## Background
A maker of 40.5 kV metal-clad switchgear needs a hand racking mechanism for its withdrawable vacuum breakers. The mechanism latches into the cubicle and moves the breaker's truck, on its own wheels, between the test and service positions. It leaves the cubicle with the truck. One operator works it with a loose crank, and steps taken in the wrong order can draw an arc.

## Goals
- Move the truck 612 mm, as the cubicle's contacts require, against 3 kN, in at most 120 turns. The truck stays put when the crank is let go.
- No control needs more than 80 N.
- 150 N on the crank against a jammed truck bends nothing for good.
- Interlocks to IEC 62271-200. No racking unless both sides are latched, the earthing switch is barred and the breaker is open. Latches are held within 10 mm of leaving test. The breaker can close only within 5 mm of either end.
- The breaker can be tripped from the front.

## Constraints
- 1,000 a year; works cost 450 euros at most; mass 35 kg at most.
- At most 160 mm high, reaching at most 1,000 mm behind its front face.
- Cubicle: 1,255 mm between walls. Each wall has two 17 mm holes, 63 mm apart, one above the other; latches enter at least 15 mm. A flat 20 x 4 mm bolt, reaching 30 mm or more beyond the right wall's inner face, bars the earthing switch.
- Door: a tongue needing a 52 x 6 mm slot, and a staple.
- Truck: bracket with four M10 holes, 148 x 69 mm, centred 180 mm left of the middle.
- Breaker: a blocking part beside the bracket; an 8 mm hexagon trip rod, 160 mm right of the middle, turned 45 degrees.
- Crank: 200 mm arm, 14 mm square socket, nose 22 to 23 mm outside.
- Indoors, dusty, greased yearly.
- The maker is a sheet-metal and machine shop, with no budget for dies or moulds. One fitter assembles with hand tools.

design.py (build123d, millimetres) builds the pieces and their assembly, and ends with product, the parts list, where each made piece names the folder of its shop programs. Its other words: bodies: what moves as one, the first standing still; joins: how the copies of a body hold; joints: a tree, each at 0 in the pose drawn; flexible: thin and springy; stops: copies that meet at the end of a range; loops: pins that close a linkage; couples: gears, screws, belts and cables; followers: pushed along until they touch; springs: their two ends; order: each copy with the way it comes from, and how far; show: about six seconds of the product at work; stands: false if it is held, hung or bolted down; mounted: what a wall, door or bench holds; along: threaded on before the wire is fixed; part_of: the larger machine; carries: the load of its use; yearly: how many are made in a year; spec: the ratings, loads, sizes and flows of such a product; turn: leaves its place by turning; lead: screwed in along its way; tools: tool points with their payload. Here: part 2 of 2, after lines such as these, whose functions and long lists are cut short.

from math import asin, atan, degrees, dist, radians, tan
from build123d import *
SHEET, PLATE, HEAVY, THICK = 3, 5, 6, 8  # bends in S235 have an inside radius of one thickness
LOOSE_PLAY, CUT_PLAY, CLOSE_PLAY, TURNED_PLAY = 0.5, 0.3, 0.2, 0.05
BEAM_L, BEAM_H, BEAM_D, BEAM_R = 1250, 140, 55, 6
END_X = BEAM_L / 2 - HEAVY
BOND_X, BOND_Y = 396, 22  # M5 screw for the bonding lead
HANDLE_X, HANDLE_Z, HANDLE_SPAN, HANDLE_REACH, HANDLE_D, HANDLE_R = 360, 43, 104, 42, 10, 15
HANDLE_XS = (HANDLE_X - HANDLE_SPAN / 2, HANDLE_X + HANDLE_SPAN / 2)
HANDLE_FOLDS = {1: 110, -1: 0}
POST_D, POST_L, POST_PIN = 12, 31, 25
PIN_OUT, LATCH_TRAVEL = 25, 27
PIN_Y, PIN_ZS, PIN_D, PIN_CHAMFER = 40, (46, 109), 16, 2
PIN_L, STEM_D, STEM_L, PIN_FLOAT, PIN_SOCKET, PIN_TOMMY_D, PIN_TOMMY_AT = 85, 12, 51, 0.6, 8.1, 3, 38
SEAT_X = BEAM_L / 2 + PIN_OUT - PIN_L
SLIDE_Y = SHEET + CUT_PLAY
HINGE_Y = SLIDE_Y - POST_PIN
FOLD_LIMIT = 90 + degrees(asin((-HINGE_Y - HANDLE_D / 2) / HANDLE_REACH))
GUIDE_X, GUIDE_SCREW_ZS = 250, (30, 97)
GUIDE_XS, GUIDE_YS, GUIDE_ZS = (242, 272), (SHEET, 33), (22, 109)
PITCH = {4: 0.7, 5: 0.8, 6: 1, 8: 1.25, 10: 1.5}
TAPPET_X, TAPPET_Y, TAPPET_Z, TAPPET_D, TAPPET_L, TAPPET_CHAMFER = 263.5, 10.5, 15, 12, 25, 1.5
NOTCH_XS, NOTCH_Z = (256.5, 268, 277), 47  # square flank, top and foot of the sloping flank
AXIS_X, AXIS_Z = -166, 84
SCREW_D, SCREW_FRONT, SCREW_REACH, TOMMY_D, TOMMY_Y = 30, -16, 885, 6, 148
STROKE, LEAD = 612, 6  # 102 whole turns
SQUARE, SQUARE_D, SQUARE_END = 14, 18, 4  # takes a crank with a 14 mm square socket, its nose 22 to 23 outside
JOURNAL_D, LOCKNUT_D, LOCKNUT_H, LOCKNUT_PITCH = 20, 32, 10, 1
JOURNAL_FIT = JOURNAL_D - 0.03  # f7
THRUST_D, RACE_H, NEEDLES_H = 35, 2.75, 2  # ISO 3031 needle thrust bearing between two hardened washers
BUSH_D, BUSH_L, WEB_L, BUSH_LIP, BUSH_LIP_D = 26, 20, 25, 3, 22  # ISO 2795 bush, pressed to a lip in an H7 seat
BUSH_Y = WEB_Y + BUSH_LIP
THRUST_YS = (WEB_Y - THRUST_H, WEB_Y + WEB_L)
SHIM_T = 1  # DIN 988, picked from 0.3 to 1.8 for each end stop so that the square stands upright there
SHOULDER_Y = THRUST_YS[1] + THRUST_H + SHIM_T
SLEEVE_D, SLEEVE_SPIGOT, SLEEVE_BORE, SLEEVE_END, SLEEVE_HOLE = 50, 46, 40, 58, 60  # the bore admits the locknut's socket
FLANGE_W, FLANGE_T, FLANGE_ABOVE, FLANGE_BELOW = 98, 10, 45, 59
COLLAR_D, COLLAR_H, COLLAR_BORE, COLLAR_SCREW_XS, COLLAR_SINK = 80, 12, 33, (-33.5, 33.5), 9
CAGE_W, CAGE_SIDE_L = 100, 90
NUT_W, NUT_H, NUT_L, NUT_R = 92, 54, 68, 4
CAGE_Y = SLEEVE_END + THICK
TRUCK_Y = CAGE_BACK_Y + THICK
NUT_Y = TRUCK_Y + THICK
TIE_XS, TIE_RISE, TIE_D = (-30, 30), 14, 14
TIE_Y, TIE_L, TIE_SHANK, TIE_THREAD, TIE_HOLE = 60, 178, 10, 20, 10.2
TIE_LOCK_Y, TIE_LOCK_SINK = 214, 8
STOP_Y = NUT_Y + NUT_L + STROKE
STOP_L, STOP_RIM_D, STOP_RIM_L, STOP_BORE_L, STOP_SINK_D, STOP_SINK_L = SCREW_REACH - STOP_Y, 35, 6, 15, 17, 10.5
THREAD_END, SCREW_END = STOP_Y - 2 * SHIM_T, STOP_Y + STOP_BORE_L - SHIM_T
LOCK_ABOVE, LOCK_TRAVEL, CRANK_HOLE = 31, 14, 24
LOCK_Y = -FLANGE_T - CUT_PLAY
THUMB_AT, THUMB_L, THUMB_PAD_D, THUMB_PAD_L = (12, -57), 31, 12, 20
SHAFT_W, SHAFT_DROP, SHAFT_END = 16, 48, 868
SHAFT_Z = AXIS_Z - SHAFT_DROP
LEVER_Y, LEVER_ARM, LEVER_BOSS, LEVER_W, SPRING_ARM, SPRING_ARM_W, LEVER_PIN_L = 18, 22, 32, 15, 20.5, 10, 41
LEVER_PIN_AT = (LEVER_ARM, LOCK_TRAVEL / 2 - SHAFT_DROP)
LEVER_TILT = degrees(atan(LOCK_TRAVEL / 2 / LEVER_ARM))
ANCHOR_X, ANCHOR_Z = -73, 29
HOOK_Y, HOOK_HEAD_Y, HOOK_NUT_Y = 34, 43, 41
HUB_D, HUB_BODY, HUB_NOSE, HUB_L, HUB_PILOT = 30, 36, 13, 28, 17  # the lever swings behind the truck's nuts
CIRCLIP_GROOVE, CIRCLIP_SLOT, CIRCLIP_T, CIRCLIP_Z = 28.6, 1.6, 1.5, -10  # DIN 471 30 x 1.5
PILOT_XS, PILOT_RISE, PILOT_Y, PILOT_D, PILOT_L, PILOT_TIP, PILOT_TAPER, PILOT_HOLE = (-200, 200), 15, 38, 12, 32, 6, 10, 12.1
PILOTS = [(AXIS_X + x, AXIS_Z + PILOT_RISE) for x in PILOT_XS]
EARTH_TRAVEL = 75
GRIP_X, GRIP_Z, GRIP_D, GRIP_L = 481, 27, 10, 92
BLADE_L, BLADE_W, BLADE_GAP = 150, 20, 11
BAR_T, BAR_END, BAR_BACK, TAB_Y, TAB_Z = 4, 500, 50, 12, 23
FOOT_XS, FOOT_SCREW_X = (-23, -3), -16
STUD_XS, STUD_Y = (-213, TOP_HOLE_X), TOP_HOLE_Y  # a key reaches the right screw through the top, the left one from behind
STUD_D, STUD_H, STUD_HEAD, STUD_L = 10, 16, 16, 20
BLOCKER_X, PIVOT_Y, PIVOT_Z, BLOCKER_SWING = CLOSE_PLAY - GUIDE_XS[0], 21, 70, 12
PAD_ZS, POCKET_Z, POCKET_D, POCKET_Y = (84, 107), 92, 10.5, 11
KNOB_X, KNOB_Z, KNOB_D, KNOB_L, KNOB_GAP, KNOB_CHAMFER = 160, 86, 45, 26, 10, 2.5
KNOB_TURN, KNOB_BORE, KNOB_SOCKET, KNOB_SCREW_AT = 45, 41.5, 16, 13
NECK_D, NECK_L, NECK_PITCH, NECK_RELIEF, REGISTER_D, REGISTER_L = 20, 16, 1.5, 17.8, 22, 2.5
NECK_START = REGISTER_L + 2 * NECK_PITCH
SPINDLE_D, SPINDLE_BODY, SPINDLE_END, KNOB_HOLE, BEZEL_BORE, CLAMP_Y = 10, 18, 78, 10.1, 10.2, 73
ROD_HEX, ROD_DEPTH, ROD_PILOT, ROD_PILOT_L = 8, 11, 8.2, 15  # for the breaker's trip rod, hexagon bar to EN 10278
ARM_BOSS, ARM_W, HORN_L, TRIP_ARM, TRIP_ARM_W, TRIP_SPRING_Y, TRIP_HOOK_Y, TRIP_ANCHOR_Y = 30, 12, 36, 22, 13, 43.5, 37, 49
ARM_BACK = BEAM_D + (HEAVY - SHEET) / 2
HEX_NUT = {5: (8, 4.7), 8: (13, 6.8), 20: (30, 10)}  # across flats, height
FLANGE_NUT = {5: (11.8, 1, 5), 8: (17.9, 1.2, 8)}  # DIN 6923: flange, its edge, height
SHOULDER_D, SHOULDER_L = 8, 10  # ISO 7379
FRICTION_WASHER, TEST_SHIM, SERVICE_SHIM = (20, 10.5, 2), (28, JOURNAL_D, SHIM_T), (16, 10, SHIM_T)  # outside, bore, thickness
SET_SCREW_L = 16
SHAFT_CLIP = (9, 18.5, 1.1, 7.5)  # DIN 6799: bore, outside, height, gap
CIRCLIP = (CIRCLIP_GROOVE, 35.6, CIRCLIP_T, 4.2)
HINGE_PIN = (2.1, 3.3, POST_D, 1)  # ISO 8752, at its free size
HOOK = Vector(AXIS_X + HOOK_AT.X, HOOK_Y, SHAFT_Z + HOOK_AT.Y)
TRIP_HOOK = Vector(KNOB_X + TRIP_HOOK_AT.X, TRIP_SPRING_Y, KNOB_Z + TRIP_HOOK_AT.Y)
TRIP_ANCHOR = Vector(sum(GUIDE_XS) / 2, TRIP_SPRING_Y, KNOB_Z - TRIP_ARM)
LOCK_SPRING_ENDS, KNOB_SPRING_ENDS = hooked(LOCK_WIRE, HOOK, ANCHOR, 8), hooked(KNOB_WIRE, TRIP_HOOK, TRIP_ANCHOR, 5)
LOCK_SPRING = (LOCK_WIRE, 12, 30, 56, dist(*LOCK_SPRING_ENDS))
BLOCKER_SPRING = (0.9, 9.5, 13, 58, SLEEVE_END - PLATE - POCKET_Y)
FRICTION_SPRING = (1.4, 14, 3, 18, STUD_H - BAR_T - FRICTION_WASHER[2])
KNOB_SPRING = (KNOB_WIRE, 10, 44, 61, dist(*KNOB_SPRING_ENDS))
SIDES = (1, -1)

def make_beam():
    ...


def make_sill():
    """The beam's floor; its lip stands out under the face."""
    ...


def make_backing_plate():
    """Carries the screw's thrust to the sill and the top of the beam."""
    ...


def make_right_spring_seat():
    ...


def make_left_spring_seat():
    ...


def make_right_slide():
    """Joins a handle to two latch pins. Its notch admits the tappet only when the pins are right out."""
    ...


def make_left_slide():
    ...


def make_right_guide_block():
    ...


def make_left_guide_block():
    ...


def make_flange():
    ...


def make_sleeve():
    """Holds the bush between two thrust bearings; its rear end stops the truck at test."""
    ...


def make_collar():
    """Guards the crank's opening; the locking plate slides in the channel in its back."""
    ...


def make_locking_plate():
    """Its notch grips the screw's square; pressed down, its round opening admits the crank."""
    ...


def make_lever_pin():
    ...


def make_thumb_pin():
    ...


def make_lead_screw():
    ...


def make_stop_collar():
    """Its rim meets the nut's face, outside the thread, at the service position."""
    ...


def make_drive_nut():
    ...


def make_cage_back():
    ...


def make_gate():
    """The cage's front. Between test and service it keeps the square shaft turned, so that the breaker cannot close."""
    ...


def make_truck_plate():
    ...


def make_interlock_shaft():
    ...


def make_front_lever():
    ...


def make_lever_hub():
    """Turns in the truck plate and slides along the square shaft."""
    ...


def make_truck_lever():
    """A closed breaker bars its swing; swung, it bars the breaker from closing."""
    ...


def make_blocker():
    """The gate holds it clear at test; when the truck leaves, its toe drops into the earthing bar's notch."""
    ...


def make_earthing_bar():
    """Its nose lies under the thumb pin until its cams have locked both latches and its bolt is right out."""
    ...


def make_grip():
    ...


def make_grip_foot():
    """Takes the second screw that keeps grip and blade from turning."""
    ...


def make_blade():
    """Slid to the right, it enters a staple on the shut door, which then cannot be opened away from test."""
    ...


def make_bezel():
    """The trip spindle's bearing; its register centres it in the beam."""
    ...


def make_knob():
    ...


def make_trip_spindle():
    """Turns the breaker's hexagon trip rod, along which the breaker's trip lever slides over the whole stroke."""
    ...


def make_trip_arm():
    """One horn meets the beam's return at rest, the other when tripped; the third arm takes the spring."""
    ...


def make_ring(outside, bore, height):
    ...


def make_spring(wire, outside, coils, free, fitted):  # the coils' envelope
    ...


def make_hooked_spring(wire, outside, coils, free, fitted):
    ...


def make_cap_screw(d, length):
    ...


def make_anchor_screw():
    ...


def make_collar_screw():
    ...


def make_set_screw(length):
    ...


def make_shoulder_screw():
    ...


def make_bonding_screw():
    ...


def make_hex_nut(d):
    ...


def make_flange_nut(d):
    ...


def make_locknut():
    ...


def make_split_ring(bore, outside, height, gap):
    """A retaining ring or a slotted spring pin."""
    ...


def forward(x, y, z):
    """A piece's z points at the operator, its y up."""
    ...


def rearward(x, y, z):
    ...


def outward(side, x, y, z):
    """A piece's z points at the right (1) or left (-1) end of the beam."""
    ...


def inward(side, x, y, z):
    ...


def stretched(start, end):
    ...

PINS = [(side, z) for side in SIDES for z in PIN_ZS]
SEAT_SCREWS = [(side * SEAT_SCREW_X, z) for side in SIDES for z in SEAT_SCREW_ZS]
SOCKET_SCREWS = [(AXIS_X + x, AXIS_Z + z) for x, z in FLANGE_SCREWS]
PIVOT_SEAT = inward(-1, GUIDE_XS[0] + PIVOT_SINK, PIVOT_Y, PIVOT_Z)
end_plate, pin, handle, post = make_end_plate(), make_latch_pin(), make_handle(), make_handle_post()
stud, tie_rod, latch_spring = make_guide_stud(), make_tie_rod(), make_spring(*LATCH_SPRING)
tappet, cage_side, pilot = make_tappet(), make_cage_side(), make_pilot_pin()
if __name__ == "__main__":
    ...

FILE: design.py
    m8x16, m6x12, m5x25 = make_cap_screw(8, 16), make_cap_screw(6, 12), make_cap_screw(5, 25)
    m8_nut, m5_nut, shoulder_screw, flange_nut = make_hex_nut(8), make_hex_nut(5), make_shoulder_screw(), make_flange_nut(8)
    race, needles = make_ring(THRUST_D, JOURNAL_D, RACE_H), make_ring(THRUST_D, JOURNAL_D, NEEDLES_H)
    assembly = Compound(children=[
        Location() * make_beam(),  # Beam-1
        Location() * make_sill(),  # Sill-1
        *[Plane.YZ.offset(x).location * end_plate for x in (END_X, -BEAM_L / 2)],  # End plate
        forward(AXIS_X, SHEET + THICK, AXIS_Z) * make_backing_plate(),  # Backing plate-1
        Pos(SEAT_X, 0, 0) * make_right_spring_seat(),  # Right spring seat-1
        Pos(-SEAT_X, 0, 0) * make_left_spring_seat(),  # Left spring seat-1
        Location() * make_right_slide(),  # Right slide-1
        Location() * make_left_slide(),  # Left slide-1
        Location() * make_right_guide_block(),  # Right guide block-1
        Location() * make_left_guide_block(),  # Left guide block-1
        *[Pos(side * TAPPET_X, TAPPET_Y, TAPPET_Z) * tappet for side in SIDES],  # Tappet
        *[outward(side, SEAT_X, PIN_Y, z) * pin for side, z in PINS],  # Latch pin
        *[outward(side, SEAT_X + SHEET, PIN_Y, z) * latch_spring for side, z in PINS],  # Latch spring
        *[forward(side * x, SLIDE_Y, HANDLE_Z) * post for side in SIDES for x in HANDLE_XS],  # Handle post
        *[forward(side * HANDLE_X, HINGE_Y, HANDLE_Z) * Rot(-HANDLE_FOLDS[side], 0, 0) * handle for side in SIDES],  # Handle
        *[outward(side, x - POST_D / 2, HINGE_Y, HANDLE_Z) * make_split_ring(*HINGE_PIN) for side in SIDES for x in HANDLE_XS],  # Hinge pin
        forward(AXIS_X, 0, AXIS_Z) * make_flange(),  # Flange-1
        rearward(AXIS_X, 0, AXIS_Z) * make_sleeve(),  # Sleeve-1
        rearward(AXIS_X, BUSH_Y, AXIS_Z) * make_ring(BUSH_D, JOURNAL_D, BUSH_L),  # Bush-1
        *[rearward(AXIS_X, y + step, AXIS_Z) * race for y in THRUST_YS for step in (0, RACE_H + NEEDLES_H)],  # Thrust washer
        *[rearward(AXIS_X, y + RACE_H, AXIS_Z) * needles for y in THRUST_YS],  # Thrust needles
        rearward(AXIS_X, SHOULDER_Y - SHIM_T, AXIS_Z) * make_ring(*TEST_SHIM),  # Test shim-1
        rearward(AXIS_X, 0, AXIS_Z) * make_lead_screw(),  # Lead screw-1
        rearward(AXIS_X, SQUARE_END, AXIS_Z) * make_locknut(),  # Locknut-1
        rearward(AXIS_X, STOP_Y, AXIS_Z) * make_stop_collar(),  # Stop collar-1
        rearward(AXIS_X, SCREW_END, AXIS_Z) * make_ring(*SERVICE_SHIM),  # Service shim-1
        rearward(AXIS_X, SCREW_REACH - STOP_SINK_L, AXIS_Z) * make_cap_screw(10, 20),  # Stop screw-1
        forward(AXIS_X, -FLANGE_T, AXIS_Z) * make_collar(),  # Collar-1
        forward(AXIS_X, LOCK_Y, AXIS_Z) * make_locking_plate(),  # Locking plate-1
        rearward(AXIS_X + THUMB_AT[0], LOCK_Y - PLATE, AXIS_Z + THUMB_AT[1]) * make_thumb_pin(),  # Thumb pin-1
        rearward(AXIS_X + LEVER_PIN_AT[0], LOCK_Y - PLATE, AXIS_Z + LEVER_PIN_AT[1]) * make_lever_pin(),  # Lever pin-1
        rearward(AXIS_X, NUT_Y, AXIS_Z) * make_drive_nut(),  # Drive nut-1
        forward(AXIS_X, NUT_Y, AXIS_Z) * make_truck_plate(),  # Truck plate-1
        forward(AXIS_X, TRUCK_Y, AXIS_Z) * make_cage_back(),  # Cage back-1
        *[Pos(AXIS_X + x, CAGE_Y + CAGE_SIDE_L / 2, AXIS_Z) * Plane.YZ.location * cage_side for x in (CAGE_W / 2 - THICK, -CAGE_W / 2)],  # Cage side
        *[rearward(AXIS_X + x, TIE_Y, AXIS_Z + TIE_RISE) * tie_rod for x in TIE_XS],  # Tie rod
        forward(AXIS_X, CAGE_Y, AXIS_Z) * make_gate(),  # Gate-1
        *[rearward(x, PILOT_Y, z) * pilot for x, z in PILOTS],  # Pilot pin
        *[Pos(AXIS_X + x, TIE_LOCK_Y, AXIS_Z + NUT_H / 2) * make_set_screw(8) for x in TIE_XS],  # Rod set screw
        rearward(AXIS_X, 0, SHAFT_Z) * make_interlock_shaft(),  # Interlock shaft-1
        forward(AXIS_X, -LOOSE_PLAY, SHAFT_Z) * Rot(0, 0, 90) * make_split_ring(*SHAFT_CLIP),  # Shaft clip-1
        forward(AXIS_X, LEVER_Y + PLATE, SHAFT_Z) * make_front_lever(),  # Front lever-1
        stretched(*LOCK_SPRING_ENDS) * make_hooked_spring(*LOCK_SPRING),  # Lock spring-1
        rearward(AXIS_X, NUT_Y, SHAFT_Z) * make_lever_hub(),  # Lever hub-1
        rearward(AXIS_X, NUT_Y + CIRCLIP_Z, SHAFT_Z) * Rot(0, 0, 90) * make_split_ring(*CIRCLIP),  # Circlip-1
        forward(AXIS_X, NUT_Y + HUB_L + PLATE, SHAFT_Z) * make_truck_lever(),  # Truck lever-1
        Location() * make_blocker(),  # Blocker-1
        rearward(-TAPPET_X, POCKET_Y, POCKET_Z) * make_spring(*BLOCKER_SPRING),  # Blocker spring-1
        Location() * make_earthing_bar(),  # Earthing bar-1
        *[Pos(x, STUD_Y, PLATE) * stud for x in STUD_XS],  # Guide stud
        *[Pos(x, STUD_Y, PLATE + BAR_T) * make_ring(*FRICTION_WASHER) for x in STUD_XS],  # Friction washer
        *[Pos(x, STUD_Y, PLATE + BAR_T + FRICTION_WASHER[2]) * make_spring(*FRICTION_SPRING) for x in STUD_XS],  # Friction spring
        forward(GRIP_X, TAB_Y, GRIP_Z) * make_grip(),  # Grip-1
        forward(GRIP_X, TAB_Y, GRIP_Z) * make_grip_foot(),  # Grip foot-1
        Pos(GRIP_X, -BLADE_GAP - BLADE_W / 2, GRIP_Z - GRIP_D / 2 - PLATE) * make_blade(),  # Blade-1
        forward(KNOB_X, 0, KNOB_Z) * make_bezel(),  # Bezel-1
        rearward(KNOB_X, SHEET, KNOB_Z) * make_hex_nut(NECK_D),  # Bezel nut-1
        forward(KNOB_X, -KNOB_GAP, KNOB_Z) * make_knob(),  # Knob-1
        rearward(KNOB_X, 0, KNOB_Z) * make_trip_spindle(),  # Trip spindle-1
        forward(KNOB_X, ARM_BACK, KNOB_Z) * make_trip_arm(),  # Trip arm-1
        Pos(KNOB_X, CLAMP_Y, KNOB_Z + ROD_HEX / 2 + 8) * make_set_screw(8),  # Rod set screw-3
        stretched(*KNOB_SPRING_ENDS) * make_hooked_spring(*KNOB_SPRING),  # Knob spring-1
        Location((KNOB_X, -KNOB_GAP - KNOB_SCREW_AT, KNOB_Z - SPINDLE_D / 2 - SET_SCREW_L), (180, 0, 0)) * make_set_screw(SET_SCREW_L),  # Set screw-1
        *[forward(x, 0, z) * m8x16 for x, z in SEAT_SCREWS],  # Screw M8x16
        *[forward(side * GUIDE_X, 0, z) * m8x16 for side in SIDES for z in GUIDE_SCREW_ZS],  # Screw M8x16
        *[forward(x, -FLANGE_T, z) * make_cap_screw(8, 25) for x, z in SOCKET_SCREWS],  # Screw M8x25
        forward(ANCHOR_X, 0, ANCHOR_Z) * make_anchor_screw(),  # Anchor screw-1
        *[rearward(x, 2 * SHEET, z) * flange_nut for x, z in SEAT_SCREWS],  # Flange nut
        rearward(ANCHOR_X, SHEET, ANCHOR_Z) * flange_nut,  # Flange nut-5
        *[rearward(ANCHOR_X, y, ANCHOR_Z) * m8_nut for y in (HOOK_NUT_Y, HOOK_NUT_Y + HEX_NUT[8][1])],  # Nut M8
        *[inward(side, SEAT_X - PLATE + SHOULDER_L, PIN_Y, z) * shoulder_screw for side, z in PINS],  # Shoulder screw
        PIVOT_SEAT * shoulder_screw,  # Shoulder screw-5
        *[rearward(side * x, SLIDE_Y + PLATE, HANDLE_Z) * m6x12 for side in SIDES for x in HANDLE_XS],  # Screw M6x12
        *[Pos(x, STUD_Y, PLATE + STUD_L) * m5x25 for x in STUD_XS],  # Screw M5x25
        *[rearward(GRIP_X + x, TAB_Y + BAR_T, GRIP_Z) * make_cap_screw(5, 10) for x in (0, FOOT_SCREW_X)],  # Screw M5x10
        rearward(HOOK.X, HOOK_HEAD_Y, HOOK.Z) * m5x25,  # Hook screw-1
        forward(TRIP_HOOK.X, TRIP_HOOK_Y, TRIP_HOOK.Z) * m5x25,  # Hook screw-2
        rearward(TRIP_ANCHOR.X, TRIP_ANCHOR_Y, TRIP_ANCHOR.Z) * m5x25,  # Hook screw-3
        *[forward(AXIS_X + x, -FLANGE_T - COLLAR_H, AXIS_Z) * make_collar_screw() for x in COLLAR_SCREW_XS],  # Collar screw
        Pos(BOND_X, BOND_Y, BEAM_H) * make_bonding_screw(),  # Bonding screw-1
        Location((BOND_X, BOND_Y, BEAM_H - SHEET), (180, 0, 0)) * make_flange_nut(5),  # Bonding nut-1
        rearward(HOOK.X, LEVER_Y + PLATE, HOOK.Z) * m5_nut,  # Nut M5-1
        rearward(TRIP_HOOK.X, ARM_BACK, TRIP_HOOK.Z) * m5_nut,  # Nut M5-2
        rearward(TRIP_ANCHOR.X, GUIDE_YS[1], TRIP_ANCHOR.Z) * m5_nut,  # Nut M5-3
    ])


def copies(name, *numbers):
    return [f"{name}-{n}" for n in numbers]


def made(material, finish, *names):
    return {name: {"folder": name.lower().replace(" ", "_"), "material": material, "finish": finish} for name in names}


def threaded(male, d, start, end):
    return {"threads": [{"male": male, "d": d, "pitch": PITCH[d], "from": [0, 0, start], "to": [0, 0, end]}]}


def put(way, travel, *names):
    return {"put": list(names), "from": way, "travel": travel}


def under_return(*names):
    return {"put": list(names), "path": [[0, 14, 0], [0, 0, -6], [0, 50, 0]]}


def group(name, first, *steps):
    return {"group": name, "steps": [{"put": [first]}, *steps]}


def joint(name, kind, on, at, axis, travel, start=0, **more):
    return {"name": name, "type": kind, "on": on, "moves": name, "at": at, "axis": axis, "range": [start, travel], **more}


def stop(name, at, *between):
    return {"joint": name, "at": at, "between": list(between)}


FRONT, REAR, RIGHT, LEFT, ABOVE, BELOW = [0, -1, 0], [0, 1, 0], [1, 0, 0], [-1, 0, 0], [0, 0, 1], [0, 0, -1]
CRANKED = 360 * STROKE / LEAD
RACKING_FORCE, RACKING_TORQUE, CRANK_TORQUE = 3000, 10, 30  # N at the truck, its N m, and N m from 150 N on a 200 mm crank
JAM_FORCE = RACKING_FORCE * CRANK_TORQUE / RACKING_TORQUE  # beam, flange and stops bear this
RELEASED = {"earthing": EARTH_TRAVEL, "lock": LOCK_TRAVEL}
TAPPET_ROOM = NOTCH_Z - TAPPET_Z - TAPPET_L
LATCH_PAIRS = ("Latch pin", "Shoulder screw", "Handle post", "Hinge pin", "Screw M6x12")
SPRUNG = {"material": "spring steel", "finish": "blackened steel"}

product = {
    "name": "Breaker truck racking mechanism",
    "yearly": 1000,
    "pieces": {
        **made("mild steel S235", "zinc steel", "End plate", "Right spring seat", "Left spring seat", "Right guide block", "Left guide block",
               "Sleeve", "Front lever", "Lever hub", "Truck lever", "Blocker", "Trip spindle", "Trip arm"),
        **made("mild steel S235", "blackened steel", "Right slide", "Left slide", "Earthing bar"),
        **made("structural steel S355", "zinc steel", "Beam", "Sill", "Backing plate", "Flange", "Truck plate", "Cage side", "Cage back",
               "Gate", "Pilot pin", "Interlock shaft", "Grip", "Grip foot", "Blade"),
        **made("case-hardening steel 16MnCr5", "zinc steel", "Locking plate", "Thumb pin", "Lever pin"),
        **made("mild steel S235", "chrome", "Handle"),
        **made("free-cutting steel 11SMnPb30", "zinc steel", "Collar", "Stop collar", "Guide stud"),
        **made("free-cutting steel 11SMnPb30", "chrome", "Knob", "Handle post"),
        **made("steel C45", "zinc steel", "Latch pin", "Tappet", "Tie rod", "Lead screw"),
        **made("brass C360", "brass", "Drive nut"),
        "Bezel": {"folder": "bezel", "material": "acetal (POM)", "finish": "#b8332c plastic",
                  "threads": [{"male": True, "d": NECK_D, "pitch": NECK_PITCH, "from": [0, 0, -NECK_START], "to": [0, 0, -NECK_L]}]},
        **made("spring steel", "zinc steel", "Latch spring", "Lock spring", "Blocker spring", "Knob spring", "Friction spring"),
        "Bush": {"bought": "sintered bronze bush 20 x 26 x 20", "material": "sintered bronze", "finish": "bronze", "grams": 29},
        "Thrust washer": {"bought": "hardened bearing washer LS 2035", "material": "bearing steel 100Cr6", "finish": "ground steel", "grams": 14},
        "Thrust needles": {"bought": "needle roller and cage thrust assembly AXK 2035", "material": "bearing steel 100Cr6", "finish": "bright steel", "grams": 5},
        "Locknut": {"bought": "self-locking slotted nut GUK M20x1", "material": "steel", "finish": "zinc steel", "grams": 30,
                    "threads": [{"male": False, "d": JOURNAL_FIT, "pitch": LOCKNUT_PITCH, "from": [0, 0, 0], "to": [0, 0, LOCKNUT_H]}]},  # on a 6g thread
        "Hinge pin": {"bought": "slotted spring pin ISO 8752 3 x 12", **SPRUNG, "grams": 0.4, "flexible": True},
        **{name: {"bought": f"shim ring {bore} x {outside} x {t}, steel, DIN 988", "material": "steel strip, cold rolled", "finish": "steel", "grams": grams}
           for name, (outside, bore, t), grams in (("Test shim", TEST_SHIM, 2.4), ("Service shim", SERVICE_SHIM, 1))},
        "Shoulder screw": {"bought": "shoulder screw 8 x 10, M6, ISO 7379, 12.9", "material": "alloy steel 12.9", "finish": "blackened steel",
                           "grams": 11, **threaded(True, 6, -2.6, -11)},
        **{name: {"bought": f"serrated flange nut M{d}, class 8, zinc plated, DIN 6923", "material": "steel, class 8", "finish": "zinc steel",
                  "grams": grams, **threaded(False, d, 0, FLANGE_NUT[d][2])} for name, d, grams in (("Flange nut", 8, 8), ("Bonding nut", 5, 2))},
        "Circlip": {"bought": "shaft circlip DIN 471 30 x 1.5", **SPRUNG, "grams": 3, "flexible": True},
        # Screws in tapped holes are fitted with medium threadlocker
        **{name: {"bought": standard, "finish": "zinc steel"} for name, standard in {
            "Screw M8x16": "ISO4762 M8x16", "Screw M8x25": "ISO4762 M8x25", "Anchor screw": "ISO4017 M8x55", "Screw M6x12": "ISO4762 M6x12",
            "Screw M5x10": "ISO4762 M5x10", "Stop screw": "ISO4762 M10x20", "Collar screw": "ISO10642 M4x16",
            "Hook screw": "ISO4762 M5x25", "Set screw": "ISO4026 M5x16", "Bonding screw": "ISO7045 M5x10", "Nut M5": "ISO4032 M5", "Nut M8": "ISO4032 M8",
            "Bezel nut": "ISO4035 M20x1.5", "Friction washer": "ISO7089 M10", "Rod set screw": "ISO4026 M5x8",
            "Screw M5x25": "ISO4762 M5x25", "Shaft clip": "DIN6799 9"}.items()},
    },
    "bodies": {
        "frame": ["Beam-1"],
        # The pins float a few tenths in their slides
        "right latch": ["Right slide-1", *[copy for name in LATCH_PAIRS for copy in copies(name, 1, 2)]],
        "left latch": ["Left slide-1", *[copy for name in LATCH_PAIRS for copy in copies(name, 3, 4)]],
        "right handle": ["Handle-1"], "left handle": ["Handle-2"],
        "right tappet": ["Tappet-1"], "left tappet": ["Tappet-2"],
        "earthing": ["Earthing bar-1", "Grip-1", "Grip foot-1", "Blade-1", *copies("Screw M5x10", 1, 2)],
        "lock": ["Locking plate-1", "Thumb pin-1", "Lever pin-1"],
        "interlock": ["Interlock shaft-1", "Front lever-1", "Shaft clip-1", "Hook screw-1", "Nut M5-1"],
        "screw": ["Lead screw-1", "Locknut-1", "Stop collar-1", "Stop screw-1", "Test shim-1", "Service shim-1", *copies("Thrust washer", 1, 4)],
        "truck": ["Drive nut-1", "Truck plate-1", "Cage back-1", "Gate-1",
                  *[copy for name in ("Cage side", "Pilot pin", "Tie rod", "Rod set screw") for copy in copies(name, 1, 2)]],
        "truck lever": ["Lever hub-1", "Truck lever-1", "Circlip-1"],
        "blocker": ["Blocker-1"],
        "knob": ["Knob-1", "Trip spindle-1", "Trip arm-1", "Set screw-1", "Rod set screw-3", "Hook screw-2", "Nut M5-2"],
    },
    "joins": [
        ["Sill-1", "Beam-1", "weld"],  # MIG fillets; this one is stitched, inside the beam
        *[[plate, other, "weld"] for plate in (*copies("End plate", 1, 2), "Backing plate-1") for other in ("Beam-1", "Sill-1")],
        ["Sleeve-1", "Flange-1", "weld"], ["Front lever-1", "Interlock shaft-1", "weld"],
        ["Truck lever-1", "Lever hub-1", "weld"], ["Trip arm-1", "Trip spindle-1", "weld"],
        *[[side, other, "weld"] for side in copies("Cage side", 1, 2) for other in ("Gate-1", "Cage back-1")],
        *[[pin, "Gate-1", "weld"] for pin in copies("Pilot pin", 1, 2)],
        ["Blade-1", "Grip-1", "weld"], ["Grip foot-1", "Grip-1", "weld"],  # TIG
        ["Thumb pin-1", "Locking plate-1", "weld"], ["Lever pin-1", "Locking plate-1", "weld"],  # TIG, then case-hardened as one
        ["Bush-1", "Sleeve-1", "press"],
        *[[f"Hinge pin-{n}", f"Handle post-{n}", "press"] for n in (1, 2, 3, 4)],
    ],
    "joints": [
        # The latches are free only with the earthing slide back, that only at test, the lock only at test and service
        joint("right latch", "slide", "frame", [SEAT_X, PIN_Y, PIN_ZS[0]], LEFT, LATCH_TRAVEL),
        joint("left latch", "slide", "frame", [-SEAT_X, PIN_Y, PIN_ZS[0]], RIGHT, LATCH_TRAVEL),
        *[joint(f"{hand} handle", "hinge", f"{hand} latch", [side * HANDLE_X, HINGE_Y, HANDLE_Z], RIGHT, HANDLE_FOLDS[side],
                start=HANDLE_FOLDS[side] - FOLD_LIMIT, holds_by=pair)
          for hand, side, pair in (("right", 1, ["Hinge pin-1", "Handle-1"]), ("left", -1, ["Hinge pin-3", "Handle-2"]))],
        joint("right tappet", "slide", "frame", [TAPPET_X, TAPPET_Y, GUIDE_ZS[0]], ABOVE, TAPPET_ROOM),
        joint("left tappet", "slide", "frame", [-TAPPET_X, TAPPET_Y, GUIDE_ZS[0]], ABOVE, TAPPET_ROOM),
        joint("earthing", "slide", "frame", [STUD_XS[1], STUD_Y, PLATE], RIGHT, EARTH_TRAVEL, holds_by=["Friction washer-1", "Earthing bar-1"]),
        # Its spring holds the lock up; the crank holds it down, and between the positions the gate
        joint("lock", "slide", "frame", [AXIS_X, LOCK_Y, AXIS_Z], BELOW, LOCK_TRAVEL, after={"earthing": EARTH_TRAVEL}, holds_by=["Front lever-1", "Lever pin-1"]),
        joint("interlock", "hinge", "frame", [AXIS_X, 0, SHAFT_Z], REAR, 2 * LEVER_TILT, after={"earthing": EARTH_TRAVEL}),
        joint("screw", "hinge", "frame", [AXIS_X, BUSH_Y, AXIS_Z], REAR, CRANKED, after=RELEASED),
        # In use the truck's wheels and rails guide the nut and take its torque
        joint("truck", "slide", "frame", [AXIS_X, NUT_Y, AXIS_Z], REAR, STROKE, after=RELEASED),
        joint("truck lever", "slide", "interlock", [AXIS_X, NUT_Y, SHAFT_Z], REAR, STROKE, after=RELEASED),
        joint("blocker", "hinge", "frame", [BLOCKER_X, PIVOT_Y, PIVOT_Z], LEFT, BLOCKER_SWING, after={"earthing": EARTH_TRAVEL}),
        joint("knob", "hinge", "frame", [KNOB_X, 0, KNOB_Z], REAR, KNOB_TURN),
    ],
    "stops": [
        stop("right latch", 0, "Right slide-1", "Right spring seat-1"), stop("right latch", LATCH_TRAVEL, "Handle post-1", "Beam-1"),
        stop("left latch", 0, "Left slide-1", "Left spring seat-1"), stop("left latch", LATCH_TRAVEL, "Handle post-3", "Beam-1"),
        stop("right handle", HANDLE_FOLDS[1], "Handle-1", "Handle post-1"), stop("right handle", HANDLE_FOLDS[1] - FOLD_LIMIT, "Handle-1", "Beam-1"),
        stop("left handle", HANDLE_FOLDS[-1], "Handle-2", "Handle post-3"), stop("left handle", HANDLE_FOLDS[-1] - FOLD_LIMIT, "Handle-2", "Beam-1"),
        stop("right tappet", 0, "Tappet-1", "Earthing bar-1"), stop("right tappet", TAPPET_ROOM, "Tappet-1", "Right guide block-1"),
        stop("left tappet", 0, "Tappet-2", "Earthing bar-1"), stop("left tappet", TAPPET_ROOM, "Tappet-2", "Left guide block-1"),
        stop("earthing", 0, "Earthing bar-1", "Guide stud-2"), stop("earthing", EARTH_TRAVEL, "Earthing bar-1", "Guide stud-2"),
        stop("lock", 0, "Lever pin-1", "Beam-1"), stop("lock", LOCK_TRAVEL, "Lever pin-1", "Beam-1"),
        stop("truck", 0, "Gate-1", "Sleeve-1"), stop("truck", STROKE, "Drive nut-1", "Stop collar-1"),
        stop("blocker", BLOCKER_SWING, "Blocker-1", "Beam-1"),
        stop("knob", 0, "Trip arm-1", "Beam-1"), stop("knob", KNOB_TURN, "Trip arm-1", "Beam-1"),
    ],
    "loops": [
        {"between": ["interlock", "lock"], "type": "slot", "at": [AXIS_X + LEVER_ARM, LEVER_Y + PLATE / 2, AXIS_Z + LEVER_PIN_AT[1]],
         "axis": REAR, "along": [LEVER_ARM, 0, LOCK_TRAVEL / 2]},
        {"between": ["truck lever", "truck"], "at": [AXIS_X, TRUCK_Y + THICK / 2, SHAFT_Z], "axis": REAR},
    ],
    "couples": [{"follows": "truck", "drive": "screw", "ratio": LEAD / 360, "between": ["Drive nut-1", "Lead screw-1"], "left": True}],
    "followers": [
        {"joint": "blocker", "between": ["Blocker-1", "Gate-1"], "toward": 1},
        {"joint": "right tappet", "between": ["Tappet-1", "Earthing bar-1"], "toward": -1},
        {"joint": "left tappet", "between": ["Tappet-2", "Earthing bar-1"], "toward": -1},
    ],
    "springs": [
        *[{"copy": f"Latch spring-{n}", "from": ["frame", [side * (SEAT_X + SHEET), PIN_Y, z]],
           "to": ["right latch" if side > 0 else "left latch", [side * (SEAT_X + STEM_L), PIN_Y, z]]} for n, (side, z) in enumerate(PINS, 1)],
        {"copy": "Lock spring-1", "from": ["interlock", LOCK_SPRING_ENDS[0]], "to": ["frame", LOCK_SPRING_ENDS[1]]},
        {"copy": "Blocker spring-1", "from": ["frame", [-TAPPET_X, POCKET_Y, POCKET_Z]], "to": ["blocker", [-TAPPET_X, SLEEVE_END - PLATE, POCKET_Z]]},
        {"copy": "Knob spring-1", "from": ["knob", KNOB_SPRING_ENDS[0]], "to": ["frame", KNOB_SPRING_ENDS[1]]},  # it also bonds the knob to the beam
        *[{"copy": f"Friction spring-{n}", "from": ["frame", [x, STUD_Y, PLATE + BAR_T + FRICTION_WASHER[2]]],
           "to": ["frame", [x, STUD_Y, PLATE + STUD_H]]} for n, x in enumerate(STUD_XS, 1)],
    ],
    "order": [
        {"put": ["Beam-1"]}, put(BELOW, 140, "Backing plate-1"), put(BELOW, 20, "Sill-1"), put(RIGHT, 20, "End plate-1"), put(LEFT, 20, "End plate-2"),
        put(ABOVE, 20, "Bonding screw-1"), {"put": ["Bonding nut-1"], "path": [[0, 0, -35], [0, 60, 0]]},
        put(FRONT, 60, "Anchor screw-1"), put(REAR, 60, "Flange nut-5"),
        {"put": ["Right spring seat-1", "Left spring seat-1"], "path": [[0, 0, -4], [0, 60, 0]]},
        put(FRONT, 30, *copies("Screw M8x16", 1, 2, 3, 4)), under_return(*copies("Flange nut", 1, 2, 3, 4)),
        # Earthing slide
        put(REAR, 60, "Earthing bar-1"), group("grip", "Grip-1", put(BELOW, 20, "Blade-1"), put(LEFT, 20, "Grip foot-1")),
        {"put": ["@grip"], "path": [[30, 0, 0], [0, -50, 0]]}, put(REAR, 60, *copies("Screw M5x10", 1, 2)),
        *[put(ABOVE, 30, *copies(name, 1, 2)) for name in ("Friction washer", "Friction spring", "Guide stud", "Screw M5x25")],
        # Latches; grease holds the tappets in their blocks
        {"put": ["Right slide-1", "Left slide-1"], "path": [[0, 41, 0], [0, 0, -9], [0, 20, 0]]},
        group("right guide", "Right guide block-1", put(BELOW, 30, "Tappet-1")), put(REAR, 60, "@right guide"),
        group("left guide", "Left guide block-1", put(BELOW, 30, "Tappet-2"), put(REAR, 30, "Blocker spring-1"), put(REAR, 40, "Blocker-1"),
              put(RIGHT, 25, "Shoulder screw-5")), put(REAR, 60, "@left guide"), put(FRONT, 30, *copies("Screw M8x16", 5, 6, 7, 8)),
        put(RIGHT, 70, *copies("Latch spring", 1, 2)), put(RIGHT, 70, *copies("Latch pin", 1, 2)), put(LEFT, 25, *copies("Shoulder screw", 1, 2)),
        put(LEFT, 70, *copies("Latch spring", 3, 4)), put(LEFT, 70, *copies("Latch pin", 3, 4)), put(RIGHT, 25, *copies("Shoulder screw", 3, 4)),
        group("right handle", "Handle-1", put(REAR, 30, *copies("Handle post", 1, 2)), put(LEFT, 15, "Hinge pin-1"), put(RIGHT, 15, "Hinge pin-2")),
        group("left handle", "Handle-2", put(REAR, 30, *copies("Handle post", 3, 4)), put(RIGHT, 15, "Hinge pin-3"), put(LEFT, 15, "Hinge pin-4")),
        put(FRONT, 30, "@right handle"), put(FRONT, 30, "@left handle"), put(REAR, 70, *copies("Screw M6x12", 1, 2, 3, 4)),
        # Trip knob
        put(FRONT, 40, "Bezel-1"), put(REAR, 60, "Bezel nut-1"), put(REAR, 30, "Nut M5-3"),
        group("spindle", "Trip spindle-1", put(REAR, 40, "Trip arm-1"), put(ABOVE, 15, "Rod set screw-3"),
              put(BELOW, 20, "Knob spring-1"), put(FRONT, 30, "Hook screw-2"), put(REAR, 15, "Nut M5-2")),
        put(REAR, 100, "@spindle"), put(REAR, 40, "Hook screw-3"), put(FRONT, 40, "Knob-1"), put(BELOW, 25, "Set screw-1"),
        # Sleeve
        group("sleeve", "Flange-1", put(REAR, 20, "Sleeve-1"), put(REAR, 40, "Bush-1")), put(FRONT, 70, "@sleeve"),
        put(FRONT, 40, *copies("Screw M8x25", 1, 2, 3, 4)),
        # Drive and interlock
        group("truck lever", "Lever hub-1", put(REAR, 20, "Truck lever-1")),
        group("shaft", "Interlock shaft-1", put(FRONT, 40, "Front lever-1"), put(REAR, 25, "Nut M5-1"), put(REAR, 25, "Lock spring-1"),
              put(REAR, 30, "Hook screw-1")),
        group("cage", "Gate-1", put(FRONT, 20, *copies("Pilot pin", 1, 2)), put(REAR, 20, *copies("Cage side", 1, 2)), put(REAR, 20, "Cage back-1"),
              {**put(FRONT, SHAFT_END, "@shaft"), "turn": {"at": [AXIS_X, 0, SHAFT_Z], "axis": REAR, "angle": 2 * LEVER_TILT}}),
        group("drive", "Lead screw-1",
              {**put(REAR, SCREW_END - NUT_Y + LEAD, "Drive nut-1"), "lead": -LEAD, "at": [AXIS_X, NUT_Y, AXIS_Z]},
              put(REAR, 20, "Service shim-1"), put(REAR, 30, "Stop collar-1"), put(REAR, 40, "Stop screw-1"),
              put(FRONT, 190, "Truck plate-1"), put(REAR, 90, "@truck lever"), put(FRONT, 20, "Circlip-1"),
              put(FRONT, SHAFT_END, "@cage"), put(FRONT, 200, *copies("Tie rod", 1, 2)), put(ABOVE, 20, *copies("Rod set screw", 1, 2)),
              *[put(FRONT, 80, ring) for ring in ("Test shim-1", "Thrust washer-4", "Thrust needles-2", "Thrust washer-3")]),
        put(REAR, 100, "@drive"), {"put": ["Shaft clip-1"], "path": [[0, 0, -16], [0, -40, 0]]},
        *[put(FRONT, 50, ring) for ring in ("Thrust washer-2", "Thrust needles-1", "Thrust washer-1")], put(FRONT, 40, "Locknut-1"),
        put(REAR, 30, "Nut M8-1"), put(REAR, 30, "Nut M8-2"),
        group("lock", "Locking plate-1", put(FRONT, 40, "Thumb pin-1"), put(REAR, 20, "Lever pin-1")), put(FRONT, 60, "@lock"),
        put(FRONT, 40, "Collar-1"), put(FRONT, 30, *copies("Collar screw", 1, 2)),
    ],
    "show": [
        {"move": {"right handle": HANDLE_FOLDS[1]}, "seconds": 0.4},
        {"move": {"right latch": LATCH_TRAVEL, "left latch": LATCH_TRAVEL}, "seconds": 0.6},
        {"move": {"right latch": 0, "left latch": 0}, "seconds": 0.4},
        {"move": {"earthing": EARTH_TRAVEL}, "seconds": 0.6},
        {"move": {"lock": LOCK_TRAVEL}, "seconds": 0.5},
        {"move": {"screw": CRANKED}, "seconds": 3.2, "steady": True},
        {"move": {"lock": 0}, "seconds": 0.3},
        {"move": {"knob": KNOB_TURN}, "seconds": 0.3},
        {"move": {"knob": 0}, "seconds": 0.3},
    ],
    "carries": [{"on": ["Truck plate-1"], "newtons": RACKING_FORCE, "way": FRONT}],
    "stands": False,
    "mounted": copies("End plate", 1, 2),  # the cubicle holds the latch pins, which bear in these plates
    "part_of": "withdrawable breaker truck",
    "spec": {
        "size": [BEAM_L + 2 * PIN_OUT, None, None],
        "grams": 31000,
        "volts": 40500, "hz": 50, "ka": 31.5, "bil_kv": 185,  # of the breaker that it moves
        "amps": 0, "watts_lost": 0,
        "mates": [["Lead screw-1", "square drive 14"], ["Latch pin-1", "latch pin 16"], ["Latch pin-3", "latch pin 16"],
                  ["Truck plate-1", "truck slots 11 x 14"], ["Trip spindle-1", "hexagon socket 8"], ["Earthing bar-1", "earthing bolt 20 x 4"]],
        "swap": {"pull": FRONT, "grip": "Handle-1", "release": "right latch", "live": False, "tools": False},  # both handles are drawn
        "work": [{"drive": "screw", "by": "hand", "out": "truck", "travel": STROKE, "newtons": RACKING_FORCE, "rated": 1000 * CRANK_TORQUE}],
        "loads": [*[{"on": "Truck plate-1", "newtons": JAM_FORCE, "way": way, "at": [AXIS_X, TRUCK_Y, AXIS_Z]} for way in (FRONT, REAR)],
                  {"joint": "screw", "newton_metres": CRANK_TORQUE}],
    },
}
